**Kick-off: home walking treadmill without a motor**

Our retail customers want a treadmill for people in flats who walk indoors for half an hour a day and have no spare socket or room. It is a folding manual treadmill. The walker holds a handrail and drives the belt by foot, a brake sets the effort, and a small battery meter shows time, speed and distance. We plan 30,000 a year.

What it has to do:

- Users weigh 50 to 113 kg and walk at up to 6 km/h. Allow for footfalls of 1,470 N anywhere on the belt. The handrail must take a downward lean of 500 N at any point. Nothing may yield.
- The clear walking surface is at least 300 mm wide and 850 mm long.
- The belt must keep moving between steps and start easily for the lightest user.
- Effort is set by hand while walking, in at least six steps. The hardest gives at least 30 N of drag at the belt at 4 km/h.
- In use it is no longer than 1,300 mm. Folded, it stands on no more than 500 mm of floor depth.
- One person folds it, lifting the deck with no more than 100 N, and rolls it through a door with 750 mm clear width. Total mass is at most 35 kg.
- The meter runs on AA cells. There is no mains lead.
- It lives indoors, sometimes in a damp spare room, and gets sweat on it.
- It must pass ISO 20957 for home use, which includes guarding of moving parts within reach.

The shop price is 199 euros, so works cost must stay under 80 euros. Parts that serve both sides of the machine, and common stock, will matter more than clever details.

Processes and suppliers are open. Please come back with a layout, the sums behind it and an honest list of what still needs testing.

The designer's answer:

**What moves the belt**

With no motor, only the walker's weight on a slope can carry the belt backward. A foot slides the belt over its board once the tangent of the slope exceeds the friction. For a laminate face wiped with silicone I expect 0.1 to 0.2. A 5 degree slope gives 0.087, which would leave every user pushing against the handrail. I take 9.4 degrees, which gives 0.166. If friction passes that figure, as my range allows even before the silicone wears off, the arms must help. That is the first weak spot. Belt and board must be bought as a pair that stays at or below 0.12 between wipes.

The lightest user, 490 N, has 80 N along the slope and loses about 58 N at a friction of 0.12. That leaves 22 N to start the belt. A felt pad set for 30 N of drag would hold it still. An eddy-current brake has no drag at standstill and nothing that wears, so the brake works that way. At 0.1, the low end of my range, the heaviest user, 1,109 N, has 72 N left. At 6 km/h the hardest setting takes up only about 90 / 1.67 = 54 N, so on any setting the belt can run away underfoot. The front roller needs a centrifugal brake that bites above 6 km/h, where the roller turns at about 810 rpm. Its shoes, springs and drum have to be worked out.

Between steps the belt needs stored motion. I put one cast-iron flywheel, 146 mm in diameter and 34 mm wide, on each end of the front roller. Each weighs about 2.4 kg and has 0.0079 kg m² of inertia. At the belt's radius of 19.7 mm the pair acts like 2 x 0.0079 / 0.0197² = 41 kg. A 50 mm roller would cut that to 24 kg, so the roller is 38 mm. Castings of 4 kg would use up nearly all the mass allowance. Both flywheels are the same casting, which serves the cost aim.

**Size of the deck**

Roller centres are 1,040 mm apart and the belt is 330 mm wide. Centres of 1,200 mm would make the machine about 1,314 mm long, over the limit. A 400 mm belt would make it 727 mm wide, with 12 mm to each doorpost.

The rails are 20 x 40 x 1.5 steel tube, joined by three crossbars of the same tube laid flat. A footfall is 1,470 N. At the belt's edge one rail takes 402/474 of it, 1,250 N. Between pivot and rear foot that makes 1,250 x 928 / 4 = 290 Nm, or 174 MPa, and about 183 MPa at the latch's 7 mm hole. A crossbar loaded at its middle, with its ends free to turn, sees 1,470 x 454 / 4 = 167 Nm, or 150 MPa. S235 yields at 235 MPa.

The 15 mm MDF board lies on the crossbars, up to 420 mm apart. It is routed from a faced blank, cheaper than plywood, and its strength under one foot needs a test.

**Folding into 500 mm**

Folding the handrail down on the deck would leave over a metre of machine on the floor. So the deck folds up between two uprights, about an axis 212 mm above the floor, through 86.4 degrees until it lies along them. The flywheels sit only 44 mm from that axis, so the hand hardly lifts them. I estimate 70 N at the rear end, which makes a gas strut unnecessary.

The uprights are 40 x 80 oval tube, leaning 13 degrees toward the walker. The lean brings the handrail's cross tube from 158 mm ahead of the folding axis to 69 mm behind it, within easier reach.

The stand's own feet are 359 mm apart front to back, still too short to steady a walker who pulls on grips a metre up. In use, a 277 mm support bar joins the stand to the left rail and makes a rigid triangle. A 500 N lean on the rearmost part of the handrail, 304 mm behind the axis, puts at most 500 x 304 / 163 = 930 N in that bar. A knob with an M8 stud locks its clevis to a lug under the rail. With the stud out, the clevis slides along the rail, and a torsion spring keeps it astride. With the knob forgotten, a push or pull on the handrail can tip the stand. The knob must give way to a catch that closes as the deck comes down. How it carries the 930 N and lets go by hand has to be worked out.

Folded, a pull on the grips can tip the stand too. With the base tube 169 mm behind the axis, even a downward lean on them would act 135 mm behind its pads. So the tube lies 310 mm back, and the pads stand under the grips. A 500 N lean carried by one side of the base bends its stub to 500 x 313 / 1,232 = 127 MPa at the upright. With the wheels, the folded depth is 310 + 74 + 100 = 484 mm. The level pull that the folded stand withstands is to be tested.

A nylon turn button under the left rail engages a slotted guide and holds the folded deck. It doesn't catch by itself, so the user holds the deck with one hand and turns it with the other. It is a cheap, visible lock, but one slip drops the deck. It must become a sprung latch that catches by itself. The guide meets the button along its axis and can't turn it aside, so a spring alone won't do. A bolt that slides back over the guide has to be worked out. Two wheels behind the base tube clear the floor by about 4 mm until the machine is tipped.

**A brake that gets hot**

Cast iron conducts poorly, so an aluminium ring 2 mm thick sits on the right flywheel. Four ferrite arc magnets on a curved steel carrier face it across 2 mm. Ferrite is bulkier than neodymium but much cheaper, and there is room. A spring pushes the carrier toward the ring until a stop nut holds it. The knob's cable pulls it away, 13.9 mm over seven clicks, which gives eight settings. If the cable breaks, the brake goes to its hardest setting.

The magnet nearest the carrier's pivot opens only to about 4.4 mm, so some drag remains at the easiest setting. A separate slide would open all four evenly, but costs more.

At 6 km/h the hardest setting may turn about 90 W into heat. The ring's 0.09 mm shrink fit is gone after 0.09 / (146 x 13e-6) = 47 K. Three radial spring pins therefore carry the drag and keep the ring centred. How hot the flywheel gets in half an hour, and whether the nylon bearing seats inside its bore stand that, has to be worked out.

**Making 30,000 a year**

Rails, crossbars, brake post, connecting bar and its stub all come from one tube section, sawn and drilled in jigs. The frames are MIG welded and powder coated against sweat. Base and handrails are bent tube. Brackets and clevises come from dies, so each keeps one thickness. Flywheels are sand cast, then turned on rim and bore. Covers, caps, guides and the meter case are injection moulded with even walls and draft. The covers shield the flywheels and the belt's edges at the front roller from above. The flywheels' lower halves stay open under the deck.

I buy the belt, 6001 bearings, magnets, display, reed switch, shoulder screws and fasteners. The meter counts one pulse per flywheel turn and runs on two AA cells.

**Assembly**

The endless belt sets the order. It is hooked over the bare left rail before any upright is fitted. The rear roller, board and front roller then go in through its loop. Open slots let the rear axle start 16 mm forward, and M6 bolts draw it back to tension the belt. The front axle drops into slots that rise forward, so belt pull keeps it seated. Strips and covers follow, then the uprights on their pivots. The connecting bar, support bar and base go on next. Only then is the connecting bar tightened in its slotted channels, because the deck sets the stand's width. Control, guides, meter and handrails finish the job.

**Check against the brief**

- Footfall of 1,470 N: a single one is met by hand sums for rails (183 MPa) and crossbars (150 MPa), against 235 MPa. Daily walking repeats the load, and fatigue at the welds and the latch's hole must be worked out before release. Board, rollers, pivots, rear feet and welds are to be tested.
- Handrail, 500 N: the rear bend reaches 500 x 235 / 798 = 147 MPa. At the bolt hole it is about 210 MPa with the welded bush not counted. That is thin, and to be tested.
- Walking surface: met, 330 mm belt. At 300 mm width, about 938 mm is clear and supported.
- Belt motion and easy start: to be tested, since both hang on the board's friction.
- Brake steps: met, eight. Drag of 30 N: I estimate 35 N, to be tested.
- Length in use: met, 1,156 mm.
- Folded depth: met, about 484 mm from wheels to flywheel covers.
- Door: met, 657 mm over the brake knob.
- Lift of 100 N: estimated at 70 N, to be tested.
- Mass of 35 kg: estimated at 31 kg as drawn, to be weighed with the parts still missing.
- AA cells, no mains: met.
- Damp and sweat: painted, plated or blackened steel, to be tested. The brake ring and the cut edges of the MDF stay bare. Those edges would swell and must be sealed, and the blackened axles and springs need a coat that keeps rust off.
- ISO 20957: missed on guarding, since a hand can reach the flywheels' open lower halves. They need covers below too, vented for the brake's heat. Their shape has to be worked out, since the right one must clear the brake's swing and cable, and both must fold past the connecting bar. I count the runaway belt, the knob that can be forgotten and the hand-turned latch as misses too. The rest is to be tested; my main doubt is sideways racking of the stand.
- Works cost of 80 euros: not costed, so it stays open until the parts are priced, which release must wait for. Shared tube, a common flywheel, ferrite magnets and the MDF board serve it.

**Runaway belt, falling deck**

The model that follows still lacks a belt and board proven at 0.12, the centrifugal brake, the support bar's self-closing catch, the sprung latch and the lower covers. All five hold up its release. So do the open sums on fatigue, flywheel heat and cost, and the missing edge seal and rust-proof coats.

design.py (build123d, millimetres) builds the pieces and their assembly, and ends with product, the parts list, where each made piece names the folder of its shop programs. Its other words: bodies: what moves as one, the first standing still; joins: how the copies of a body hold; joints: a tree, each at 0 in the pose drawn; stops: copies that meet at the end of a range; couples: gears, screws, belts and cables; followers: pushed along until they touch; springs: their two ends; cables: drawn only; order: each copy with the way it comes from, and how far; show: about six seconds of the product at work; carries: the load of its use; yearly: how many are made in a year; spec: the ratings, loads, sizes and flows of such a product. Part 1 of 2:

FILE: design.py
"""Folding manual treadmill with two flywheels, an eight-step magnetic brake and a battery meter."""
from functools import cache
from math import asin, atan2, copysign, cos, degrees, hypot, radians, sin, sqrt, tan

from build123d import *


sind, cosd, tand = (lambda a, f=f: f(radians(a)) for f in (sin, cos, tan))
X, Y, Z = Vector(1, 0, 0), Vector(0, 1, 0), Vector(0, 0, 1)
CUT, KEEP, SIDES = Mode.SUBTRACT, Mode.INTERSECT, (-1, 1)

# Stock: round tube (diameter, wall), box tube (width, height, wall, corner)
wall, corner, brace_side = 1.5, 2.5, 20
rail_w, rail_h = 20, 40
flat_section, tall_section = (rail_w, rail_h, wall, corner), (rail_h, rail_w, wall, corner)
brace_section = (brace_side, brace_side, wall, corner)
foot_section, base_section, handrail_section, grip_section = (38, 3), (28.6, 2), (25.4, 2), (31.4, 3.7)
stub_section = (base_section[0], 2.5)
base_spigot_d, spigot_root_d, handrail_spigot_d, plug_d = 23.1, 24.4, 21, 8  # the spigots are plug welded through holes in the tubes
roller_section, sleeve_section, latch_spacer_section = (38, 2), (14, 2.9), (8, 1.4)
shell, draft = 2.5, 1  # of the mouldings
pilot = {2.9: 2.3, 3.5: 2.8, 4.2: 3.3, 4.8: 3.8}  # for tapping screws

# Deck: x across, s forward along the rails, n up from them; origin on the folding axis
slope = 9.4
rail_x, rail_rear, rail_front = 237, -1028, 96
rail_in, rail_top = rail_x - rail_w / 2, rail_h / 2
foot_s, foot_n, foot_cap_d, foot_from, foot_to = -928, -rail_top - foot_section[0] / 2, 44, -22, 10.5
front_s, rear_s, roller_n, roller_r = 44, -996, 5, roller_section[0] / 2
belt_w, belt_t = 330, 1.4
board_top, board_t, board_x, board_bevel = roller_n + roller_r, 15, rail_in - 3, 2
board_rear, board_front, notch_x, notch_s, notch_r = -960, 20, 174, -38, 6
crossbars, crossbar_n, board_screw_x = (-62, -480, -900), board_top - board_t - rail_w / 2, 205  # rail tube, laid flat
board_recess, slot_w, slot_s = (9, 4), 12.5, -980  # the slots let the rear axle go 16 forward, which slackens the belt for fitting
strip_in, strip_out, strip_rear, strip_front, strip_t, skirt_n = 177, 250, -946, -77, 2, 8
tongue_x, tongue_n = rail_in - 0.3, 13  # tongue and skirt straddle the rail
ribs, rib_x, rib_pitch, rib_w, rib_h = 12, 184, 4.7, 2.6, 0.8
rib_top = board_top + strip_t + rib_h
cap_in, cap_out, cap_rear, cap_front, cap_top, cap_r, cap_corner = 158, 252.5, -1043, -928, 37, 30, 14
cap_screw_s, cap_screws, cap_seat, key_hole = -937, (187, rail_x), rib_top + shell, (4, 12)
hood_in, hood_out, hood_r, hood_edge, hood_blend, hood_rear, hood_low = 175, 229, 85, 10, 75, -86, 8
guard_x, guard_s, guard_top, flange_top = 146, -10, 35, 31
cover_screws, cover_seat = (-64, 8, 80), rail_top + 3

# Rollers
axle_d, bearing_d, bearing_w, seat_lip, seat_d, seat_long = 12, 28, 8, 1.5, 34.6, 11  # bearing 6001, clearance C3; its inner ring slides on the h9 axle
seat_bore = bearing_d - 0.02
front_half, rear_half, front_axle_half, rear_axle_half, axle_chamfer = 217, 222, rail_in - 0.5, rail_x + 7, 0.5
flywheel_r, flywheel_w, rim_r, hub_r, web_t, flywheel_bore = 73, 34, 58, 28, 8, 37.95
ring_bore, ring_d, ring_w = 2 * flywheel_r - 0.09, 150, flywheel_w - 2  # aluminium, shrunk onto the right flywheel: it carries the eddy currents
ring_pins, ring_pin_section, ring_pin_long, ring_pin_seat = 3, (4, 0.8), 10, 8.5  # radial spring pins ISO 8752, flush: they hold the ring when heat eases its fit
plate_t, thin_t, bracket_t, lug_t = 2.5, 3, 5, 8
bush_d, bush_from, bush_to, shoulder_d, shoulder_long = 16, -11, 12.3, 12, 45  # ISO 7379 shoulder screw

# Brake
brake_x, carrier_w, carrier_r, carrier_from, carrier_to, tail_s, pull_s, bend_r = 200, 30, 84, -62, -146, -66, -52, 3
magnets, magnet_r, magnet_first, magnet_step, magnet_span = 4, ring_d / 2 + 2, -87, -15.5, 15  # north and south in turn
brake_angle, post_low, stud_long = -66, -92, 77
brake_reach = carrier_r + plate_t + sleeve_section[0] / 2
brake_s, brake_n = front_s + brake_reach * cosd(brake_angle), roller_n + brake_reach * sind(brake_angle)
bracket_w, bracket_long, bracket_low, stop_x, cable_x, cable_hole = 44, 20, -70, 6, -8, 3
sensor_s, sensor_pitch, sensor_t, pulse_r, pulse_angle = -22, 22, 8, (rim_r + flywheel_r) / 2, 205

# Stand: x across, w forward, h up along the uprights; origin on the folding axis
lean = 13
pivot_z = foot_cap_d / 2 - foot_s * sind(slope) - foot_n * cosd(slope)
fold = 90 - lean + slope
upright_x, oval_w, oval_long, nose_angle, sole_z = 282, 40, 80, 60, 7
oval_step = (oval_long - oval_w) / 2 / (sind(nose_angle) + cosd(nose_angle) - 1)
nose_r = oval_long / 2 - oval_step * cosd(nose_angle)
upright_low = (sole_z - pivot_z) / cosd(lean)
sleeve_d, sleeve_from, sleeve_to, sleeve_seat, sleeve_bore, sleeve_recess = 22, -30, 21, 12.1, shoulder_d + 0.4, 18.5
bar_h, bar_w, bar_half, bar_bolt_x = -161, -6, 258, 236
lug_gap, lug_deep, lug_slot, lug_pilot = rail_h + 0.6, 19, (4, 9), (17, 5)  # the channels that hold the bar
base_z, base_seam, base_y, base_bend, base_bolt_y = sole_z + base_section[0] / 2, -70, -310, 50, -44  # the pads stand under the grips
wheel_x, wheel_r, wheel_w, fork_gap, fork_h, fork_reach, fork_tilt = 181, 27.5, 20, 24, 32, 33, 12
guide_h, guide_tall, guide_face, guide_seat, guide_stop, guide_pegs = 635, 28, 31, 23.5, 42, (-11, 11)
handrail_h, handrail_end, handrail_turn, handrail_bend, handrail_rise, handrail_run = 800, 34, -52, 60, 18, 240
upright_top = handrail_h - handrail_section[0] / 2 - lug_t
grip_w, grip_x, lead_x = -46, 68, 57
nose_screw_h, nose_hole = -32, 4  # the caps' screws
outlet_h, outlet_angle, outlet_d = -155, 20, 14  # cable outlet: behind the connecting bar, below the brake post's sweep, square to the flank
lead_w, lead_pass, sheath_loop = -20, (256, -22, -75), (110, -70, -160)  # the lead's way up the upright and past the brake post, and the sheath's loop

# Support bar and folding latch
brace_x, brace_w, brace_rise, stub_long, lock_s = -rail_x, -64, 9, 66, -300
stub_x, brace_h = brace_x + (brace_side + rail_w) / 2 + 0.4, bar_h + brace_rise
eye_gap, eye_reach, eye_half, eye_end, eye_hole, lock_stud = rail_w + 0.8, 16, 23, 13, 8.5, 35
coil_r, coil_wire = 8.8, 2
latch_t, latch_r, latch_arm, latch_n = 6, 10, 23, -rail_top - 1.2  # an O-ring 8 x 1.5 in this gap presses with about 30 N
rivet_d, rivet_lip = 7, 0.5  # blind rivet nut M5

# Tension control: x forward, y up the upright, z outward from its middle
dial_h, housing_w, housing_h, housing_top, window = 712, 55, 61, 37, (24, 52, 6)
knob_r, knob_low, knob_top, knob_ribs, knob_disc_r = 31, 37.6, 69, 14, 22
levels, click, detent_r, ball_d, notch, race_r, race_deep = 8, 15, 20, 5, 0.45, 2.6, 0.2  # the balls run in a greased race
ball_z = knob_low + race_deep + notch - ball_d / 2
spindle_d, drum_d, drum_low, drum_top, post_y, fin_y = 10, 14, 12, 21, 19, -17.5
stop_half, stop_y, anchor, sheath_socket = 6, -24, (8.2, 2), (4.7, 2.5)
dial_turn, cable_r, cable_z = (levels - 1) * click, drum_d / 2 + 0.6, drum_low + 3
brake_swing = dial_turn * cable_r / (brake_s - pull_s)  # the tail moves as far as the drum winds

# Meter: x across, y up the face, z out of it; origin on the handrail's axis
meter_tilt, meter_back, meter_seam, meter_rim, meter_shoulder, meter_face = 38, 19, 21.2, 27, 45, 48
rim_arcs = (135, 26, 122, 149, -14, 157)  # corner x, lower and upper corner y, side, bottom, top
shoulder_arcs, face_arcs = (105, 52, 93, 110, 24, 115), (102, 54, 91, 107, 27, 112)
display_y, display_window, display_frame, key_y, key_pitch, key_d = 87, (48, 24), (60, 41), 50, 39, 10
apron_r, apron_crest, apron_tip, apron_tip_x, apron_pegs = 104, 40, -33, 54, [(k * x, y) for x, y in ((58, 14), (40, -3)) for k in SIDES]
pcb_top, pcb_t, pcb_size, pcb_y, key_travel = 38, 1.6, (100, 74), 67, 0.9
pcb_screws = [(k * x, y) for x, y in ((20, 35), (44, 98)) for k in SIDES]
case_screws = [(k * x, y) for x, y in ((104, 35), (98, 116)) for k in SIDES]
well_at, well_size, well_top, door_t = (74, 73), (34, 60), 35.5, 2  # two-cell AA holder
door_screws = [(well_at[0], well_at[1] + k * 37) for k in SIDES]
display_pins = [(-3.81 + 2.54 * i, display_y + 13.5) for i in range(4)]
sensor_plug, battery_plug = (42, 64), (42, 82)
plug_hole, well_outlet = 8, (well_at[0] - 10, well_at[1] + 24)  # the battery lead's JST PHR-2 plug and the sensor lead's JST GHR-02V-S pass
clip_x, clip_out, clip_in, clip_t, clip_seat, meter_outlet = 35, 10, 20, 3, 16.6, (lead_x, 22)
slit, ear_out, pinch_x, pinch_z, pinch_hole, clip_window, meter_swing = 3, 7, -13, -20.5, 4.5, (5.8, 11.7), 33


def on(frame, origin, z_dir=Z, x_dir=None):
    return frame * Location(Plane(origin=origin, x_dir=x_dir, z_dir=z_dir))


def polar(r, angle):
    return Vector(r * cosd(angle), r * sind(angle))


FLOOR = Location()
DECK, STAND = (Location((0, 0, pivot_z), (angle, 0, 0)) for angle in (slope, lean))
rail_corner = Vector(handrail_turn, handrail_h + handrail_bend) + polar(handrail_bend, 90 + handrail_rise) + polar(handrail_run, handrail_rise)
METER = STAND * Location((0, rail_corner.X, rail_corner.Y), (meter_tilt - lean, 0, 0))
DIAL = on(STAND, (upright_x, 0, dial_h), X, Y)
outlet_way = polar(1, 180 + outlet_angle)
outlet_at = Vector(nose_r + oval_step - oval_w / 2, 0, outlet_h) + outlet_way * (nose_r + oval_step)
OUTLET = on(STAND, X * upright_x + outlet_at, outlet_way, Z)
BRAKE = DECK * Pos(brake_x, front_s, roller_n)
RING = on(BRAKE, (0, 0, 0), X, Y) * Rot(0, 0, pulse_angle)
brace_pivot = (DECK.inverse() * STAND * Pos(brace_x, brace_w, brace_h)).position
lock_at = Vector(brace_x, lock_s, -rail_top - sleeve_section[0] / 2)
brace_long = (lock_at - brace_pivot).length
brace_angle = degrees(atan2(lock_at.Z - brace_pivot.Z, lock_at.Y - brace_pivot.Y))
BRACE = DECK * Location(brace_pivot, (brace_angle, 0, 0))
FORKS = [Location((k * wheel_x, base_y, base_z), (90 - fork_tilt, 0, 0)) * Pos(0, 0, base_section[0] / 2) for k in SIDES]


# Features

def pin(at, along, d, length, taper=0, mode=Mode.ADD):
    """A round feature that starts at a point and narrows by its taper."""
    plane = Plane(origin=Vector(at), z_dir=along)
    add(Solid.make_cone(d / 2, d / 2 - length * tand(taper), length, plane) if taper else Solid.make_cylinder(d / 2, length, plane), mode=mode)


def drill(holes):
    """Holes as (mouth, direction, diameter, depth); a fifth word marks a tapped one."""
    for h in holes:
        pin(*h[:4], mode=CUT)


def outline(corners):
    """A face from corners (x, y) and rounded corners (x, y, radius)."""
    face = Face(Wire.make_polygon([c[:2] for c in corners]))
    for x, y, r in (c for c in corners if len(c) == 3):
        face = face.fillet_2d(r, [min(face.vertices(), key=lambda v: hypot(v.X - x, v.Y - y))])
    return face


def slot(centres, width):
    with BuildSketch() as s:
        SlotCenterToCenter(centres, width)
    return s.face()


def prism(face, plane, start, end, mode=Mode.ADD):
    add(Solid.extrude(plane.offset(start) * face, plane.z_dir * (end - start)), mode=mode)


def rectangle(x0, x1, y0, y1, r=0):
    return [(x, y, r) if r else (x, y) for x, y in ((x0, y0), (x1, y0), (x1, y1), (x0, y1))]


def block(x0, x1, y0, y1, z0, z1, taper=0, r=0, mode=Mode.ADD):
    """A block from z0 to z1 that narrows by its taper."""
    less = abs(z1 - z0) * tand(taper)
    ends = [Pos(0, 0, z) * outline(rectangle(x0 + e, x1 - e, y0 + e, y1 - e, r and r - e)) for z, e in ((z0, 0), (z1, less))]
    add(Solid.make_loft([f.outer_wire() for f in ends], ruled=True), mode=mode)


def spin(corners, mode=Mode.ADD, arc=360):
    """Revolves corners (radius, z) about z."""
    add(Solid.revolve(Plane.XZ * outline(corners), arc, Axis.Z), mode=mode)


def ring(plane, section):
    with BuildSketch(plane) as s:
        if len(section) == 2:
            Circle(section[0] / 2)
            Circle(section[0] / 2 - section[1], mode=CUT)
        else:
            w, h, t, r = section
            RectangleRounded(w, h, r)
            RectangleRounded(w - 2 * t, h - 2 * t, r - t, mode=CUT)
    return s.sketch


def tube(plane, section, start, end):
    extrude(ring(plane.offset(start), section), end - start)


def bent(path, section):
    """Tube, or rod of one diameter, along a path."""
    plane = Plane(path @ 0, z_dir=path % 0)
    sweep(ring(plane, section) if isinstance(section, tuple) else Face(Wire.make_circle(section / 2, plane)), path)


def route(points, radius):
    with BuildLine() as path:
        FilletPolyline(*points, radius=radius)
    return path.wire()


def oval(grow=0):
    """The uprights' section: two noses and two flanks."""
    nose = Vector(0, oval_long / 2 - nose_r)
    x, y, _ = nose + polar(nose_r + grow, 90 - nose_angle)
    a, b = oval_w / 2 + grow, oval_long / 2 + grow
    return Face(Wire([Edge.make_three_point_arc(*(Vector(p) * k for p in arc)) for k in SIDES for arc in (((x, -y), (a, 0), (x, y)), ((x, y), (0, b), (-x, y)))]))


def channel(width, height, t, r):
    """A U section standing on its web."""
    a, b = width / 2, width / 2 - t
    return outline([(-a, height), (-a, 0, r + t), (a, 0, r + t), (a, height), (b, height), (b, t, r), (-b, t, r), (-b, height)])


def handed(part, side, origin=(0, 0)):
    """The right-hand piece about its origin, or its mirror image."""
    with BuildPart() as p:
        add(Pos(-Vector(origin)) * part)
        if side < 0:
            mirror(about=Plane.YZ, mode=Mode.REPLACE)
    return p.part


# Deck frame

def rail_holes(side):
    under = [(sensor_s + k * sensor_pitch / 2, pilot[2.9]) for k in SIDES] if side > 0 else [(-guide_h, rivet_d)]
    return [((-rail_w / 2, 0, 0), X, bush_d + 0.2, rail_w), *(((0, s, rail_top), -Z, pilot[4.2], 3) for s in (*cover_screws, cap_screw_s)),
            *(((0, s, -rail_top), Z, d, 3) for s, d in under)]


def make_rail(side):
    with BuildPart() as p:
        tube(Plane.ZX, tall_section, rail_rear, rail_front)
        prism(Pos(rail_rear, roller_n) * slot(2 * (slot_s - rail_rear), slot_w), Plane.YZ, 0, -side * rail_w, CUT)
        drill(rail_holes(side))
    return p.part


crossbar_holes = [((k * board_screw_x, 0, rail_w / 2), -Z, pilot[4.2], 3) for k in SIDES]


def make_crossbar():
    with BuildPart() as p:
        tube(Plane.YZ, tall_section, -rail_in, rail_in)
        drill(crossbar_holes)
    return p.part


def make_rear_foot():
    with BuildPart() as p:
        tube(Plane.XY, foot_section, foot_from, foot_to)
    return p.part


def make_rear_foot_cap():
    """A cup, notched where the rail passes."""
    r, inside = foot_cap_d / 2, foot_section[0] / 2 - 0.35
    with BuildPart() as p:
        spin([(0, 0), (inside, 0), (inside, -22), (r, -22), (r, 3, 2), (0, 3)])
        block(10, r + 1, -r, r, -23, 0, mode=CUT)
    return p.part


def make_pivot_bush():
    with BuildPart() as p:
        spin([(5, bush_from), (bush_d / 2, bush_from), (bush_d / 2, bush_to), (5, bush_to)])
    return p.part


post_holes = [((-rail_w / 2, brake_s - rail_front + rail_h / 2, brake_n), X, 8.1, rail_w)]


def make_brake_post():
    with BuildPart() as p:
        tube(Plane.XY, flat_section, post_low, -rail_top)
        drill(post_holes)
    return p.part


def make_brake_stud():
    with BuildPart() as p:
        pin((0, 0, 0), Z, 8, stud_long)
    return p.part


# The slot rises forward, so that belt pull holds the axle at its closed end
slot_k = slot_w / sqrt(2)
axle_bracket = [(-24, -22, 3), (32, -22, 3), (32, 14, 2), (14 + slot_k, 14, 1.5), (0, -slot_k, 6.2), (-slot_k, 0, 6.2), (14 - slot_k, 14, 3), (-24, 14, 3)]


def plate(corners, t, holes=()):
    """A flat blank with holes (x, y, diameter)."""
    with BuildPart() as p:
        prism(outline(corners), Plane.XY, 0, t)
        drill([((x, y, 0), Z, d, t) for x, y, d in holes])
    return p.part


def make_axle_bracket():
    return plate(axle_bracket, bracket_t)


adjusting_plate, adjusting_hole = rectangle(-rail_w / 2, rail_w / 2, -rail_top + 1, rail_top - 1, 2), (0, roller_n, 6.6)


def make_adjusting_plate():
    return plate(adjusting_plate, plate_t, [adjusting_hole])


guide_rod_d = 6  # guides the belt's lower run
belt_guide_path = route([(0, 0, 7), (0, 0, -28), (-40, 0, -28)], 9)


def make_belt_guide():
    with BuildPart() as p:
        bent(belt_guide_path, guide_rod_d)
    return p.part


bracket_holes = [(stop_x, 0, 6), (cable_x, 0, cable_hole)]
bracket_h = crossbar_n - rail_w / 2 - bracket_low


def make_brake_bracket():
    a = bracket_w / 2
    section = [(-a, 0), (a, 0, bend_r + plate_t), (a, bracket_h), (a - plate_t, bracket_h), (a - plate_t, plate_t, bend_r), (-a, plate_t)]
    with BuildPart() as p:
        prism(outline(section), Plane.XZ, -bracket_long / 2, bracket_long / 2)
        drill([((x, y, 0), Z, d, plate_t) for x, y, d in bracket_holes])
    return p.part


# Board, strips and covers

board = [(-board_x, board_rear), (board_x, board_rear), (board_x, notch_s), (notch_x, notch_s, notch_r), (notch_x, board_front),
         (-notch_x, board_front), (-notch_x, notch_s, notch_r), (-board_x, notch_s)]
board_screws = [(k * board_screw_x, s) for s in crossbars for k in SIDES]
board_pilots = [(k * cap_screws[0], cap_screw_s) for k in SIDES]


def make_board():
    """Faced with a low-friction laminate, and wiped with silicone under the belt."""
    with BuildPart() as p:
        prism(outline(board), Plane.XY, -board_t, 0)
        ends = p.edges().filter_by(Axis.X).group_by(Axis.Z)[-1].sort_by(Axis.Y)
        chamfer([ends[0], ends[-1]], board_bevel)
        drill([(at, -Z, d, depth) for at in board_screws for d, depth in ((4.5, board_t), board_recess)])
        drill([(at, -Z, 3, board_t) for at in board_pilots])
    return p.part


def strip_section(side):
    top, inner = board_top + strip_t, strip_out - strip_t
    ribbed = [(rib_x + i * rib_pitch + dx, n) for i in range(ribs) for dx, n in ((0, top), (0.4, rib_top), (rib_w - 0.4, rib_top), (rib_w, top))]
    feet = [(x + dx, n) for x in (rail_x + 5.5, rail_x - 7) for dx, n in ((1.6, board_top), (1.6, rail_top), (0, rail_top), (0, board_top))]
    skirt = [(strip_out - 1.5, top), (strip_out, top - 1.5), (strip_out, skirt_n), (inner, skirt_n), (inner, board_top)]
    tongue = [(tongue_x, board_top), (tongue_x, tongue_n), (tongue_x - strip_t, tongue_n), (tongue_x - strip_t, board_top)]
    return [(side * (x - rail_x), n) for x, n in [(strip_in, board_top), (strip_in, top), *ribbed, *skirt, *feet, *tongue]]


def strip_holes(side):
    return [((side * (x - rail_x), cap_screw_s, rib_top), -Z, 4.5, 4) for x in cap_screws]


def make_side_strip(side):
    with BuildPart() as p:
        prism(outline(strip_section(side)), Plane.XZ, -strip_front, -strip_rear)
        drill(strip_holes(side))
    return p.part


def screw_well(x, y, top, seat, foot):
    """A sunk seat for a 4.2 screw, standing on what it is screwed to."""
    pin((x, y, top - 1), -Z, 12.8, top - 1 - foot, draft)
    pin((x, y, top + 2), -Z, 9.2, top + 2 - seat, draft, CUT)
    pin((x, y, seat), -Z, 4.6, seat - foot, mode=CUT)


def cap_body(inset):
    low, top = -rail_top - inset, cap_top - inset
    side = [(cap_rear + inset, low), (cap_rear + inset + 1, top, cap_r - inset), (strip_rear, top), (strip_rear + 3, top - 1),
            (cap_front - inset - 0.2, top - 1, 4.5 - inset), (cap_front - inset + 1, low)]
    with BuildPart() as p:
        prism(outline(side), Plane.YZ, cap_in - 10, cap_out + 5)
        block(cap_in - 4 * inset, cap_out - inset, cap_rear - 9, cap_front + 9, low, cap_top + 1, draft, mode=KEEP)
    return p.part


def key_opening(x):
    return Pos(x, roller_n) * Rot(0, 0, 90) * slot(*key_hole)

@cache
def make_rear_cap(side):
    with BuildPart() as p:
        add(cap_body(0))
        with BuildPart(mode=CUT):  # the room inside, less two ribs that stand on the rail
            add(cap_body(shell))
            for x in (rail_x - 4, rail_x + 4):
                block(x - 0.9, x + 0.9, cap_rear, cap_screw_s, cap_top, rail_top, 0.5, mode=CUT)
        block(cap_in - 1, cap_out + 1, strip_rear - 1, cap_front + 5, -rail_top - 1, rib_top, draft, mode=CUT)
        for x in cap_screws:
            block(x - 5, x + 5, cap_screw_s, cap_front - 1.5, cap_top - 3, rib_top, draft)
            screw_well(x, cap_screw_s, cap_top - 1, cap_seat, rib_top)
        prism(key_opening(rail_x), Plane.XZ, -cap_rear - 5, 1 - cap_rear, CUT)
        prism(outline(rectangle(cap_in - 2, cap_in + 2 * cap_corner, cap_front - cap_corner - 2, cap_front + 2))
              - outline(rectangle(cap_in, cap_out, cap_rear, cap_front + 1, cap_corner)), Plane.XY, rib_top, cap_top, CUT)
    return handed(p.part, side, (rail_x, rear_s))


def hood(inset):
    """The hump over the flywheel, which runs out rearward in a hollow blend."""
    hub, r, top = Vector(front_s, roller_n), hood_r - inset, guard_top - inset
    rise = guard_top + hood_blend - roller_n
    blend = hub + Vector(-sqrt((hood_r + hood_blend) ** 2 - rise ** 2), rise)
    meet = hub + (blend - hub).normalized() * r
    with BuildPart() as p:
        with BuildSketch(Plane.YZ.offset(hood_in - 1)):
            with BuildLine():
                Polyline(hub + (r, 0), (hood_rear + inset - 0.5, roller_n), (hood_rear + inset, top), (blend.X, top))
                TangentArc((blend.X, top), meet, tangent=(1, 0))
                ThreePointArc(meet, hub + (0, r), hub + (r, 0))
            make_face()
        extrude(amount=hood_out - hood_in + 2)
        prism(outline([(hood_in + inset, 0), (hood_out - inset, 0), (hood_out - inset - 100 * tand(draft), 100), (hood_in + inset + 100 * tand(draft), 100)]), Plane.XZ, -200, 200, KEEP)
        fillet([e for e in p.edges() if (e @ 0.5).Z > top - 0.1 and abs((e % 0.5).X) < 0.1], hood_edge - inset)
    return p.part

@cache
def make_flywheel_cover(side):
    curl, middle = guard_top - roller_n, (hood_in + hood_out) / 2
    with BuildPart() as guard:  # lies over the belt's edge and curls round the roller
        prism(outline(rectangle(hood_rear, front_s, roller_n, guard_top)), Plane.YZ, guard_x, hood_in + 12)
        pin((guard_x, front_s, roller_n), X, 2 * curl, hood_in + 12 - guard_x)
        prism(outline([(strip_in, hood_rear), (middle, hood_rear), (middle, 90), (guard_x, 90), (guard_x, guard_s)]), Plane.XY, 0, 40, KEEP)
    with BuildPart() as p:
        add(hood(0))
        add(guard.part)
        block(middle, strip_out + 0.2, hood_rear - 0.2, rail_front + 2, rail_top, flange_top, draft)
        chamfer(p.edges().filter_by(Axis.Y).group_by(Axis.X)[-2], 2)
        add(hood(shell), mode=CUT)
        block(hood_out + 0.3, strip_out - shell, hood_rear + shell, rail_front - 0.5, rail_top - 1, flange_top - shell, draft, mode=CUT)
        prism(outline(rectangle(hood_rear + shell, front_s, 0, guard_top - shell)), Plane.YZ, guard_x - 1, middle, CUT)
        pin((guard_x - 1, front_s, roller_n), X, 2 * (curl - shell), middle - guard_x, mode=CUT)
        steps = [(hood_rear - 5, 0), (hood_rear - 5, rib_top), (strip_front + 1, rib_top), (strip_front + 1.2, rail_top), (rail_front + 4, rail_top), (rail_front + 4.4, 0)]
        prism(outline(steps), Plane.YZ, middle, strip_out + 5, CUT)
        block(guard_x - 1, middle + 1, hood_rear - 5, hood_rear + 5, 0, rib_top, mode=CUT)
        block(guard_x - 1, strip_out, hood_rear - 5, 150, 0, hood_low, mode=CUT)
        for s in cover_screws:
            screw_well(rail_x, s, flange_top, cover_seat, rail_top)
    return handed(p.part, side, (rail_x, 0))


# Rollers

def make_roller_tube(half):
    with BuildPart() as p:
        tube(Plane.XY, roller_section, -half, half)
        drill([((0, 0, k * half), -Z * k, seat_d, seat_long) for k in SIDES])
    return p.part


def make_axle(half, holes=()):
    with BuildPart() as p:
        pin((0, 0, -half), Z, axle_d, 2 * half)
        chamfer(p.edges().filter_by(GeomType.CIRCLE), axle_chamfer)
        drill(holes)
    return p.part


rear_axle_holes = [((-axle_d / 2, 0, k * rail_x), X, 6, axle_d, "tap") for k in SIDES]


def make_bearing_seat(bore_d=seat_bore):
    """Pressed into the tube, and shut in by its flange, the bearing and the axle's washer."""
    r, bore, floor = seat_d / 2 + 0.03, bore_d / 2, seat_lip - bearing_w
    with BuildPart() as p:
        spin([(bore, seat_lip), (roller_r - 0.3, seat_lip), (roller_r - 0.3, 0), (r, 0), (r, floor - 1.5), (r - 0.6, floor - shell), (11.5, floor - shell), (11.5, floor), (bore, floor)])
    return p.part


def flywheel_dish():
    lean_in = (flywheel_w - web_t) * tand(3)
    return [(hub_r, flywheel_w), (hub_r + lean_in, web_t, 4), (rim_r - lean_in, web_t, 4), (rim_r, flywheel_w)]


ring_pin_ways = [polar(1, 360 * (i + 0.5) / ring_pins) for i in range(ring_pins)]
flywheel_holes = [((pulse_r, 0, flywheel_w), -Z, 10.1, 3), *((v * flywheel_r + Z * flywheel_w / 2, -v, ring_pin_section[0], ring_pin_seat) for v in ring_pin_ways)]
ring_holes = [(v * ring_d / 2 + Z * ring_w / 2, -v, ring_pin_section[0], 4) for v in ring_pin_ways]


def make_flywheel():
    r = flywheel_bore / 2
    with BuildPart() as p:
        spin([(r + 1, 0), (flywheel_r - 1, 0), (flywheel_r, 1), (flywheel_r, flywheel_w - 1), (flywheel_r - 1, flywheel_w), *flywheel_dish()[::-1], (r, flywheel_w), (r, 1)])
        drill(flywheel_holes)
    return p.part


def make_brake_ring():
    with BuildPart() as p:
        spin(rectangle(ring_bore / 2, ring_d / 2, 0, ring_w))
        drill(ring_holes)
    return p.part


def make_belt():
    with BuildPart() as p:
        with BuildSketch(Plane.YZ):
            SlotCenterToCenter(front_s - rear_s, 2 * (roller_r + belt_t))
            SlotCenterToCenter(front_s - rear_s, 2 * roller_r, mode=CUT)
        extrude(amount=belt_w / 2, both=True)
    return p.part


# Brake, drawn about the flywheel's axis

carrier_flat, tail_turn = 3, -90 - carrier_to
knee = polar(carrier_r + plate_t + bend_r, carrier_to) + polar(carrier_flat, carrier_to - 90)  # centre of the tail's bend
tail_n = roller_n + knee.Y + bend_r
tail_slot = (pull_s - front_s, pull_s - front_s + 6, 7)


def make_brake_carrier():
    def face(r, bend):
        return [Edge.make_line(polar(r, carrier_from) + polar(carrier_flat, carrier_from + 90), polar(r, carrier_from)),
                Edge.make_three_point_arc(*(polar(r, a) for a in (carrier_from, -90, carrier_to))), Edge.make_line(polar(r, carrier_to), knee - polar(bend, carrier_to)),
                Edge.make_three_point_arc(*(knee + polar(bend, a) for a in (90 - tail_turn, 80, 90))), Edge.make_line(knee + (0, bend), (tail_s - front_s, knee.Y + bend))]
    inner, outer = face(carrier_r, bend_r + plate_t), face(carrier_r + plate_t, bend_r)
    ends = [Edge.make_line(inner[i] @ t, outer[i] @ t) for i, t in ((0, 0), (-1, 1))]
    with BuildPart() as p:
        prism(Face(Wire(inner + outer + ends)), Plane.YZ, -carrier_w / 2, carrier_w / 2)
        a, b, w = tail_slot
        prism(Pos(stop_x, (a + b) / 2) * Rot(0, 0, 90) * slot(b - a, w), Plane.XY, tail_n - roller_n, tail_n - roller_n + plate_t, CUT)
        drill([((cable_x, a, tail_n - roller_n), Z, cable_hole, plate_t)])
    return p.part


def make_sleeve(section, length):
    with BuildPart() as p:
        tube(Plane.XY, section, 0, length)
    return p.part


brake_sleeve_long, brace_bush_long, latch_spacer_long = 42.8, 33.5, latch_t - rail_top - rivet_lip - latch_n


def make_magnet():
    with BuildPart() as p:
        spin(rectangle(magnet_r, carrier_r, -carrier_w / 2, carrier_w / 2), arc=magnet_span)
    return p.part


# Stand

def upright_holes(side):
    small = [(0, guide_h, pilot[4.8]), *((w, guide_h, 4.1) for w in guide_pegs)] + ([(0, dial_h + post_y, 4.5)] if side > 0 else [])
    outlet = [(outlet_at, -outlet_way, outlet_d, 6)] if side > 0 else []
    return [((-oval_w / 2, 0, 0), X, sleeve_d + 0.2, oval_w), ((0, oval_long / 2, handrail_h + nose_screw_h), -Y, pilot[3.5], 4),
            *(((-side * oval_w / 2, w, h), X * side, d, 6) for w, h, d in small), *outlet]


@cache
def make_upright(side):
    with BuildPart() as p:
        prism(oval(), Plane.XY, upright_low - 20, upright_top)
        prism(oval(-wall), Plane.XY, upright_low - 20, upright_top, CUT)
        split(bisect_by=Plane((0, 0, upright_low), z_dir=(0, sind(lean), cosd(lean))))
        drill(upright_holes(side))
        if side > 0:
            w, h, r = window
            prism(outline(rectangle(-w / 2, w / 2, dial_h - h / 2, dial_h + h / 2, r)), Plane.YZ, 0, oval_w, CUT)
    return p.part


def make_pivot_sleeve():
    with BuildPart() as p:
        spin([(sleeve_bore / 2, sleeve_from), (sleeve_d / 2, sleeve_from), (sleeve_d / 2, sleeve_to), (sleeve_recess / 2, sleeve_to), (sleeve_recess / 2, sleeve_seat), (sleeve_bore / 2, sleeve_seat)])
    return p.part


# The top plate lies on the upright's end and carries the handrail from nose to nose
plate_nose, plate_flank = nose_r - 0.8, nose_r + oval_step - 0.8
plate_x, plate_y = oval_w / 2 - nose_r - oval_step + plate_flank / sind(nose_angle), oval_long / 2 - nose_r + plate_nose / cosd(nose_angle)
top_plate = [(k * x, k * y, r - 0.2) for k in SIDES for x, y, r in ((plate_x, 0, plate_flank), (0, plate_y, plate_nose))]
lead_hole = (0, lead_w, 14)


def make_top_plate():
    return plate(top_plate, lug_t, [(0, 0, 8), lead_hole])


def fork(gap, cheek, t, r):
    """A U standing on its web. cheek: one edge of a leg as corners (y, z), from the web up."""
    with BuildPart() as p:
        prism(channel(gap + 2 * t, cheek[-1][1], t, r), Plane.XZ, -50, 50)
        prism(outline([*cheek, *((-y, *rest) for y, *rest in cheek[::-1])]), Plane.YZ, -gap, gap, KEEP)
    return p.part


lug_cheek = [(upright_x - oval_w / 2 - bar_bolt_x, z) for z in (0, lug_deep)]


def make_bar_lug():
    """Its legs hold the bar square to the upright, and its slot takes up the width of the deck."""
    with BuildPart() as p:
        add(fork(lug_gap, lug_cheek, thin_t, corner))
        prism(Rot(0, 0, 90) * slot(*lug_slot), Plane.XY, 0, thin_t, CUT)
        drill([((0, lug_pilot[0], 0), Z, lug_pilot[1], thin_t)])
    return p.part


stub_bolt_holes = [((base_section[0] / 2, base_bolt_y, 0), -X, 8.5, 4)]
spigot_holes = [((base_spigot_d / 2, base_bolt_y, 0), -X, 8, base_spigot_d, "tap")]
stub_end, spigot_from, spigot_step, spigot_to = 22, base_seam - 20, base_seam - 1, base_seam + 55


def make_base_stub(side):
    """Coped to the upright's rear nose."""
    with BuildPart() as p:
        tube(Plane.ZX, stub_section, base_seam, stub_end)
        prism(oval(), Plane(Pos(0, 0, -base_z) * STAND), upright_low - 40, 0, CUT)
        drill(stub_bolt_holes)
    return handed(p.part, side)


def make_foot_cap():
    def level(z):
        return Plane((0, 0, (z - sole_z) / cosd(lean)), z_dir=(0, sind(lean), cosd(lean)))

    def slab(grow, low, high):
        return Solid.extrude(Pos(0, 0, -40) * oval(grow), Z * 80).split(level(low)).split(level(high), Keep.BOTTOM)

    with BuildPart() as p:
        add([slab(2, 0, sole_z), slab(0.4 - wall, sole_z, sole_z + 16)])
        add(slab(-wall - 2.5, 4, 40), mode=CUT)
    return p.part


with BuildLine() as base_line:
    Line((-upright_x, base_seam), (-upright_x, base_y + base_bend))
    CenterArc((base_bend - upright_x, base_y + base_bend), base_bend, 180, 90)
    Line((base_bend - upright_x, base_y), (upright_x - base_bend, base_y))
    CenterArc((upright_x - base_bend, base_y + base_bend), base_bend, 270, 90)
    Line((upright_x, base_y + base_bend), (upright_x, base_seam))
base_path = base_line.wire()
base_r, plug_y = base_section[0] / 2, (spigot_from + base_seam) / 2
base_holes = [hole for k in SIDES for hole in (((k * wheel_x, base_y, -base_r), Z, pilot[4.2], 3),
                                               ((k * upright_x, plug_y, -base_r), Z, plug_d, 4), ((k * (upright_x - base_r), plug_y, 0), X * k, plug_d, 4))]


def make_base_tube():
    with BuildPart() as p:
        bent(base_path, base_section)
        drill(base_holes)
    return p.part


def make_base_spigot():
    with BuildPart() as p:
        pin((0, spigot_from, 0), Y, spigot_root_d, spigot_step - spigot_from)
        pin((0, spigot_step, 0), Y, base_spigot_d, spigot_to - spigot_step)
        chamfer(p.edges().sort_by(Axis.Y)[-1], 1)
        drill(spigot_holes)
    return p.part


fork_w, fork_end, fork_r, fork_hole, fork_pilot = fork_gap + 2 * plate_t, 12, 2, 8.4, 5
fork_cheek = [(fork_h / 2, 0), (fork_h / 2, 12), (fork_end - 1, fork_reach + fork_end, 10)]


def make_fork(gap, cheek, reach, hole):
    with BuildPart() as p:
        add(fork(gap, cheek, plate_t, fork_r))
        drill([((-gap, 0, reach), X, hole, 2 * gap), ((0, 0, 0), Z, fork_pilot, plate_t)])
    return p.part


def make_wheel_fork():
    return make_fork(fork_gap, fork_cheek, fork_reach, fork_hole)


def make_wheel():
    hub, half = fork_gap / 2 - 0.4, wheel_w / 2
    side = [(4.2, 0), (4.3, hub), (7, hub), (7.3, 1.5, 1), (wheel_r - 3.4, 1.5, 1), (wheel_r - 3.1, half), (wheel_r - 0.2, half, 1.5), (wheel_r, 0)]
    with BuildPart() as p:
        spin(side)
        mirror(about=Plane.XY)
    return p.part


pad_seat = 5.4  # pads under the base tube; the screw heads stay 2 off the floor


def make_pad():
    with BuildPart() as p:
        spin([(4.7, 0), (11.5, 0, 1.5), (12.5, sole_z + 4), (2.2, sole_z + 4), (2.2, pad_seat), (4.5, pad_seat)])
        pin((-15, 0, base_z), X, base_section[0], 30, mode=CUT)
    return p.part


bar_holes = [((k * bar_bolt_x, -rail_w / 2, 0), Y, sleeve_section[0] + 0.2, rail_w) for k in SIDES]


def make_connecting_bar():
    with BuildPart() as p:
        tube(Plane.YZ, flat_section, -bar_half, bar_half)
        drill(bar_holes)
    return p.part


stub_front = bar_w - rail_w / 2 - brace_w
stub_holes = [((-rail_w / 2, 0, brace_rise), X, sleeve_section[0] + 0.2, rail_w)]


def make_bar_stub():
    with BuildPart() as p:
        tube(Plane.ZX, tall_section, stub_front - stub_long, stub_front)
        drill(stub_holes)
    return p.part


brace_holes = [((-brace_side / 2, 0, 0), X, sleeve_section[0] + 0.3, brace_side)]
brace_ends = (-16, brace_long - eye_reach)
eye_web = (sleeve_section[0] / 2 + (eye_reach - plate_t) * sind(brace_angle)) / -cosd(brace_angle)  # its edge meets the rail when the holes are level
eye_cheek = [(eye_web, 0), (eye_web, 7), (eye_half, eye_reach, 4), (eye_half, eye_reach + eye_end, 8)]


def make_support_bar():
    with BuildPart() as p:
        tube(Plane.ZX, brace_section, *brace_ends)
        drill(brace_holes)
    return p.part


def make_support_eye():
    """A clevis that straddles the left rail, and slides along it as the deck folds."""
    return make_fork(eye_gap, eye_cheek, eye_reach, eye_hole)


hook_reach, hook_under, tail_reach, coil_pitch, coil_x = 40, (brace_side + coil_wire) / 2, 68, 2.3, -12.1
hook_angle = slope + brace_angle - lean + degrees(asin(hook_under / hypot(coil_r, hook_reach)) + atan2(coil_r, hook_reach))
tail_rest = (bar_w + rail_w / 2 + thin_t - lug_deep - brace_w, -brace_rise - lug_gap / 2 - thin_t)  # the lower edge of the bar's channel
tail_angle = 180 + degrees(atan2(tail_rest[1], tail_rest[0]) - asin((coil_r + coil_wire / 2) / hypot(*tail_rest)))
coil_wrap = hook_angle - tail_angle + 4 * 360


def coil_point(x, angle, out=0):
    q = polar(coil_r, angle - 90) + polar(out, angle)
    return Vector(x, q.X, q.Y)


coil_end, coil_bend = coil_x - coil_pitch * coil_wrap / 360, 4
spring_hook = route([coil_point(6, hook_angle, hook_reach), coil_point(coil_x, hook_angle, hook_reach), coil_point(coil_x, hook_angle)], coil_bend)
spring_tail = Edge.make_line(coil_point(coil_end, tail_angle), coil_point(coil_end, tail_angle, -tail_reach))


def make_support_spring():
    """A hook under the support bar, a coil round the bush, and a tail under the connecting bar."""
    with BuildPart() as p:
        tube(Plane.YZ, (2 * coil_r + coil_wire + 0.1, coil_wire + 0.1), coil_end - coil_wire / 2 - 0.05, coil_x + coil_wire / 2 + 0.05)
        bent(spring_hook, coil_wire)
        bent(spring_tail, coil_wire)
    return p.part


def make_latch():
    """A two-winged turn button."""
    wing = [(latch_r, latch_r + 2, 8), (-4, latch_arm, 2.5), (2 - latch_r, latch_r)]
    with BuildPart() as p:
        prism(outline([(k * x, k * y, *r) for k in SIDES for x, y, *r in wing]), Plane.XY, 0, latch_t)
        for k in SIDES:
            prism(outline([(k * x, k * y, 1) for x, y in ((-6, 6.5), (8, 5), (7, 11), (-3, 18.5))]), Plane.XY, latch_t - 3, latch_t, CUT)
        drill([((0, 0, 0), Z, latch_spacer_section[0] + 0.3, latch_t)])
    return p.part


def make_guide(side):
    """Lies on the upright's flank: x forward, z toward the deck. The latch turns into the slot of the left one; the nose of the right one stops the deck."""
    def body(e):
        top, half, a, b = guide_face - e, guide_tall / 2 - e, latch_n - latch_t - 0.8 - e, latch_n + 0.8 + e
        slotted = [(e - 40, 0), (e - 39.4, top, 6 - e), (a - 0.2, top), (a, 20 - e), (b, 20 - e), (b + 0.2, top), (22 - e / 3, top, 20), (35 - e, 16 - e / 2), (35.3 - e, 0)]
        stop = board_top + strip_t + e
        nosed = [(e - 28, 0), (e - 27.7, 18 - e / 2), (e / 3 - 15, top, 15), (stop, top), (stop + 0.15, guide_stop - e), (36.5 - e, guide_stop - e), (38 - e, 0)]
        with BuildPart() as solid:
            prism(outline(slotted if side < 0 else nosed), Plane.XZ, -half, half)
            block(-50, 50, -half, half, 4 - e, guide_stop + 1, draft, mode=KEEP)
        return solid.part

    with BuildPart() as p:
        add(body(0))
        add(body(shell), mode=CUT)
        pin((0, 0, guide_face - 1), -Z, 14.6, 13, draft)
        prism(Rot(0, 0, 90) * oval(), Plane.XZ, -20, 20, CUT)
        for w in guide_pegs:
            pin((w, 0, guide_face - 2), -Z, 4, 12, 0.5)
        pin((0, 0, guide_face), -Z, 10.2, guide_face - guide_seat, draft, CUT)
        pin((0, 0, guide_seat), -Z, 5.2, 5, mode=CUT)
    return p.part


# Handrails

def handrail_path(side, start=handrail_end, end=0):
    apex = handrail_turn - handrail_bend / tand(handrail_rise / 2)
    x, top = side * upright_x, (rail_corner.X, rail_corner.Y - handrail_h)
    return route([(x, start, 0), (x, apex, 0), (x, *top), (side * end, *top)], handrail_bend)


RAIL = (STAND * Pos(0, 0, handrail_h)).inverse() * METER
rail_d, spigot_root = handrail_section[0], 22


def handrail_holes(side):
    holes = [((side * upright_x, 0, rail_d / 2), -Z, sleeve_section[0] + 0.2, rail_d)]
    if side > 0:
        under, ahead = on(RAIL, (clip_x, 0, -rail_d / 2)), on(RAIL, (lead_x, rail_d / 2, 0), -Y)
        return holes + [((upright_x, lead_w, -rail_d / 2), Z, plug_hole, 4), *((at.position, Plane(at).z_dir, d, 4) for at, d in ((under, 6.6), (ahead, plug_hole)))]
    weld = on(RAIL, (-spigot_root / 2, 0, -rail_d / 2))
    return holes + [(weld.position, Plane(weld).z_dir, plug_d, rail_d)]


def make_handrail(side):
    with BuildPart() as p:
        bent(handrail_path(side), handrail_section)
        drill(handrail_holes(side))
    return p.part


def make_grip(side):
    with BuildPart() as p:
        bent(handrail_path(side, grip_w, grip_x), grip_section)
    return p.part


handrail_spigot_holes = [((clip_x, 0, -handrail_spigot_d / 2), Z, 6, handrail_spigot_d, "tap")]

def make_handrail_spigot():
    with BuildPart() as p:
        pin((-spigot_root, 0, 0), X, handrail_spigot_d, 68)
        drill(handrail_spigot_holes)
    return p.part


cap_low, cap_ledge, cap_half, cap_wall, cap_nose = -43, -4, 18.5, 2.2, 25
cap_arches = ((-45, 0), (-34, 1.5), (-14, 6), (5, 7.5), (cap_nose, 7.5))  # w, height of the arch's centre


def saddle(inset):
    r, low = cap_half - inset, cap_low - inset
    with BuildPart() as p:
        for w, h in cap_arches:
            with BuildSketch(Plane.XZ.offset(-w + (inset if w == cap_arches[0][0] else 0))):
                with BuildLine():
                    flare = (h - low) * tand(draft)
                    Polyline((r, h), (r + flare, low), (-r - flare, low), (-r, h))
                    ThreePointArc((-r, h), (0, h + r), (r, h))
                make_face()
        loft()
        with BuildSketch(Plane.XZ.offset(-cap_nose)):
            with BuildLine():
                Polyline((r, h), (r + flare, low), (0, low), (0, h + r))
                RadiusArc((0, h + r), (r, h), r)
            make_face()
        revolve(axis=Axis((0, cap_nose, 0), Z), revolution_arc=180)
    return p.part

@cache
def make_handrail_cap():
    def cheeks(inset, z):
        """Raised panels that clear the upright's flanks."""
        e = inset + (z - cap_low) * tand(draft)
        a, b, c = Vector(21 - e, e - 31.5, z), Vector(23.6 - e, -3, z), Vector(17.8 - e, 30, z)
        d, f, g = (Vector(-q.X, q.Y, z) for q in (c, b, a))
        return Wire([Edge.make_three_point_arc(a, b, c), Edge.make_line(c, d), Edge.make_three_point_arc(d, f, g), Edge.make_line(g, a)])

    with BuildPart() as p:
        add([saddle(0), Solid.make_loft([cheeks(0, cap_low), cheeks(0, cap_ledge + cap_wall)], ruled=True)])
        with BuildPart(mode=CUT):  # the room inside, less a pad that bears on the upright's nose and two ribs that stand on the top plate
            add([saddle(cap_wall), Solid.make_loft([cheeks(cap_wall, cap_low - 1), cheeks(cap_wall, cap_ledge)], ruled=True)])
            block(-4, 4, oval_long / 2 - 0.2, oval_long, 20, nose_screw_h - 5, 0.6, mode=CUT)
            for k in SIDES:
                block(*sorted((k * 13.5, k * 25)), -4, -2, 20, -rail_d / 2, 0.6, mode=CUT)
        prism(outline([(-50, cap_low - 1), (-43.5, cap_low - 1), (-45, 30), (-50, 30)]), Plane.YZ, -30, 30, CUT)
        pin((0, oval_long / 2 - 1, nose_screw_h), Y, nose_hole, 8, mode=CUT)
    return p.part


# Tension control

sheath_holes = [((cable_r, fin_y - 4.5, cable_z), Y, d, depth) for d, depth in (sheath_socket, (2, 5))]


def make_control_housing():
    a, b, under = housing_w / 2, housing_h / 2, housing_top - shell
    with BuildPart() as p:
        block(-a, a, -b, b, 12, housing_top, draft, r=3)
        block(shell - a, a - shell, shell - b, b - shell, 11, under, draft, r=1, mode=CUT)
        prism(Rot(0, 0, 90) * oval(), Plane.XZ, -40, 40, CUT)
        pin((0, 0, under), -Z, 17, under - drum_top - 0.2, draft)
        pin((0, 0, housing_top), -Z, spindle_d + 0.6, 20, 0.5, CUT)
        pin((0, post_y, under), -Z, 10, under + oval_w / 2 - wall - 0.15, 0.5)  # drawn against the far wall by its screw
        pin((0, post_y, housing_top), -Z, 6, 38, 0.5, CUT)
        pin((0, post_y, -oval_w / 2), Z, pilot[4.2] + 0.1, 16, 0.5, CUT)
        block(2.5, 11.5, fin_y - 4.5, fin_y, under, drum_low - 1.5, 0.5)  # the sheath bears on this fin, which a rib props
        block(6, 8, fin_y - 1, -2.5, under, drum_top + 0.4, 0.5)
        drill(sheath_holes)
        for k in SIDES:
            pin((k * detent_r, 0, under), -Z, 9.5, 13, draft)
            block(*sorted((k * (a - 1), k * detent_r)), -3.5, 3.5, under, under - 13, draft)
            pin((k * detent_r, 0, housing_top), -Z, ball_d + 0.5, 13, 0.5, CUT)
        block(-stop_half, stop_half, stop_y - 3, stop_y, housing_top, housing_top + 4, draft)
    return p.part


stop_gap = degrees(atan2(stop_half, -stop_y) + 1.4 / hypot(stop_half, stop_y))


def flatted(d, low, high, play=0):
    """The spindle's D section."""
    with BuildPart() as p:
        pin((0, 0, high), -Z, d + 2 * play, high - low, 0.6)
        block(d / 2 - 1.3 + play, d, -d, d, low, high, 0.6, mode=CUT)
    return p.part


@cache
def make_control_knob():
    under = knob_top - 2 - shell
    with BuildPart() as p:
        spin([(knob_r, knob_low), (knob_r - 0.6, knob_top, 4), (knob_disc_r, knob_top), (knob_disc_r, knob_top - 2), (0, knob_top - 2), (0, drum_top), (spindle_d / 2 - 0.17, drum_top),
              (spindle_d / 2, housing_top + 0.1), (6.2, housing_top + 0.1), (6.6, under), (detent_r - 1.6, under), (detent_r - 1.2, knob_low), (detent_r + 1.2, knob_low),
              (detent_r + 1.6, under), (knob_r - shell - 0.5, under, 1.5), (knob_r - shell, knob_low)])
        add(flatted(spindle_d - 0.4, drum_low + 2, drum_top))
        pin((0, 0, knob_top), -Z, 8, 29, draft, CUT)
        pin((0, 0, knob_top), -Z, 6.6, 41, draft, CUT)
        pin((0, 0, drum_low), Z, pilot[3.5] + 0.1, 15, 0.5, CUT)
        for i in range(knob_ribs):
            with Locations(Rot(0, 0, 360 / knob_ribs * i)):
                block(knob_r - 1.5, knob_r + 2, -2.6, 2.6, knob_low, knob_top - 10, 1.5, r=1.5)
        for angle in (-90 + stop_gap, -90 - dial_turn - stop_gap):
            with Locations(Rot(0, 0, angle)):
                block(detent_r + 0.5, knob_r - 1.5, -1.4, 1.4, under, knob_low, 0.5)
        with Locations((0, 0, knob_low + race_deep - race_r)):
            Torus(detent_r, race_r, mode=CUT)
        for angle in (start - i * click for start in (0, 180) for i in range(levels)):
            pin(polar(detent_r - 2, angle) + Z * ball_z, polar(1, angle), ball_d, 4, mode=CUT)
    return p.part


def make_knob_disc():
    with BuildPart() as p:
        spin([(0, 0), (knob_disc_r - 0.2, 0), (knob_disc_r - 0.2, 1.2), (knob_disc_r - 0.6, 2), (0, 2)])
    return p.part


def make_cable_drum():
    with BuildPart() as p:
        spin([(2, drum_low), (10.5, drum_low), (10.5, drum_low + 2), (drum_d / 2, drum_low + 2), (drum_d / 2 - 0.1, drum_top), (2, drum_top)])
        add(flatted(spindle_d - 0.4, drum_low + 2, drum_top, 0.04), mode=CUT)
        drill([((*anchor, drum_low), Z, 2, 2)])  # the cable's end stop bears under this hole
    return p.part


# Meter

def arcs(sizes, z, inset=0):
    x, y0, y1, side, bottom, top = (v + k * inset for v, k in zip(sizes, (-0.8, 0.8, -0.8, -1, 1, -1)))
    corners = [(-x, y0), (0, bottom), (x, y0), (side, (y0 + y1) / 2), (x, y1), (0, top), (-x, y1), (-side, (y0 + y1) / 2), (-x, y0)]
    return Wire([Edge.make_three_point_arc(*((*q, z) for q in corners[i:i + 3])) for i in range(0, 8, 2)])


@cache
def make_meter_front():
    under = meter_face - 2.4
    with BuildPart() as p:
        add(Solid.make_loft([arcs(rim_arcs, meter_seam), arcs(rim_arcs, meter_rim, 0.3), arcs(shoulder_arcs, meter_shoulder), arcs(face_arcs, meter_face)], ruled=True))
        with BuildPart(mode=CUT):  # the room inside, less the bosses and the ribs that hold the keypad down
            add(Solid.make_loft([arcs(rim_arcs, meter_seam - 1, 2.2), arcs(rim_arcs, meter_rim - 1.4, 2.5), arcs(shoulder_arcs, meter_shoulder - 2.4, 1), arcs(face_arcs, under, 1)], ruled=True))
            for places, low in ((pcb_screws, pcb_top), (case_screws, meter_seam)):
                for at in places:
                    pin((*at, low), Z, 6, meter_face - low, -0.7, CUT)
            for k in SIDES:
                block(k * key_pitch / 2 - 0.9, k * key_pitch / 2 + 0.9, key_y - 7, key_y + 7, meter_face, pcb_top + 0.85, draft, mode=CUT)
        for places, low, depth in ((pcb_screws, pcb_top, 8.6), (case_screws, meter_seam, 10.5)):
            for at in places:
                pin((*at, low), Z, pilot[2.9], depth, 0.5, CUT)
        (w, h), (fw, fh) = display_window, display_frame
        block(-w / 2, w / 2, display_y - h / 2, display_y + h / 2, under - 1, meter_face, -draft, mode=CUT)
        block(-fw / 2, fw / 2, display_y - fh / 2, display_y + fh / 2, meter_face, meter_face - 0.8, 30, r=6, mode=CUT)
        drill([((i * key_pitch, key_y, under), Z, key_d + 0.8, 3) for i in (-1, 0, 1)] + [((x, y, 24), Z, 4, 21) for x, y in apron_pegs])
    return p.part


@cache
def make_meter_back():
    (x, y), (w, h) = well_at, well_size
    with BuildPart() as p:
        add(Solid.make_loft([arcs(rim_arcs, meter_back), arcs(rim_arcs, meter_seam)], ruled=True))
        prism(Face(arcs(rim_arcs, 0, 2.7)), Plane.XY, meter_seam, meter_seam + 2)
        prism(Face(arcs(rim_arcs, 0, 4.5)), Plane.XY, meter_seam, meter_seam + 2, CUT)
        block(x - w / 2 - 2, x + w / 2 + 2, y - h / 2 - 2, y + h / 2 + 2, meter_seam, well_top + 2, draft, r=3)
        block(x - w / 2, x + w / 2, y - h / 2, y + h / 2, meter_back, well_top, draft, r=1, mode=CUT)
        for places, d in (([(k * clip_x, 0) for k in SIDES], 3.5), (door_screws, 2.9)):
            for at in places:
                pin((*at, meter_seam), Z, 2.2 * d, 7, draft)
                pin((*at, meter_back), Z, pilot[d], 8.1, mode=CUT)
        drill([((*at, meter_back), Z, 3.2, 3) for at in case_screws] + [((*meter_outlet, meter_back), Z, plug_hole, 3), ((*well_outlet, well_top), Z, plug_hole, 2)])
    return p.part


@cache
def make_meter_apron():
    x, y0, _, _, bottom, _ = shoulder_arcs
    axis = (-120, apron_crest, meter_shoulder + 0.3 - apron_r)
    with BuildPart() as p:
        with BuildSketch():
            with BuildLine():
                ThreePointArc((-x, y0 - 3), (0, bottom - 4), (x, y0 - 3))
                FilletPolyline((x, y0 - 3), (apron_tip_x + 3, apron_tip), (-apron_tip_x - 3, apron_tip), (-x, y0 - 3), radius=8)
            make_face()
            fillet(vertices().group_by(Axis.Y)[-1], 0.6)
        extrude(amount=meter_face + 5)
        pin(axis, X, 2 * (apron_r + 2.2), 240, mode=KEEP)
        pin(axis, X, 2 * apron_r, 240, mode=CUT)
        for x, y in apron_pegs:
            pin((x, y, axis[2] + sqrt((apron_r + 1.1) ** 2 - (y - apron_crest) ** 2)), -Z, 4, 10.5, 0.6)
    return p.part


def make_battery_door():
    w, h = well_size
    return plate(rectangle(-w / 2 - 3, w / 2 + 3, -h / 2 - 12, h / 2 + 12, 5), door_t, [(0, y - well_at[1], 3.2) for _, y in door_screws])


def make_keypad():
    r, top = key_d / 2, meter_face + 2 - pcb_top
    with BuildPart() as p:
        block(-key_pitch - 9, key_pitch + 9, -9, 9, 0, 1, r=3)
        with Locations(*((i * key_pitch, 0) for i in (-1, 0, 1))):
            spin([(0, 1), (7.6, 1), (r, 3.2), (r, top, 1.5), (0, top)])
            spin([(0, 0), (7.4, 0), (r - 0.4, 2.4), (3, 2.4), (2.8, key_travel + 0.5), (0, key_travel + 0.5)], CUT)
    return p.part


def clip_core():
    """The window for the head of the handrail's joint screw, and the seat of the clip's own screw."""
    x, y = clip_window
    with BuildPart() as p:
        block(-x, x, -y, y, -2, -60, -0.7)
        pin((0, 0, clip_seat), -Z, 7.4, 20)
        pin((0, 0, meter_back), -Z, 3.8, 5)
    return p.part
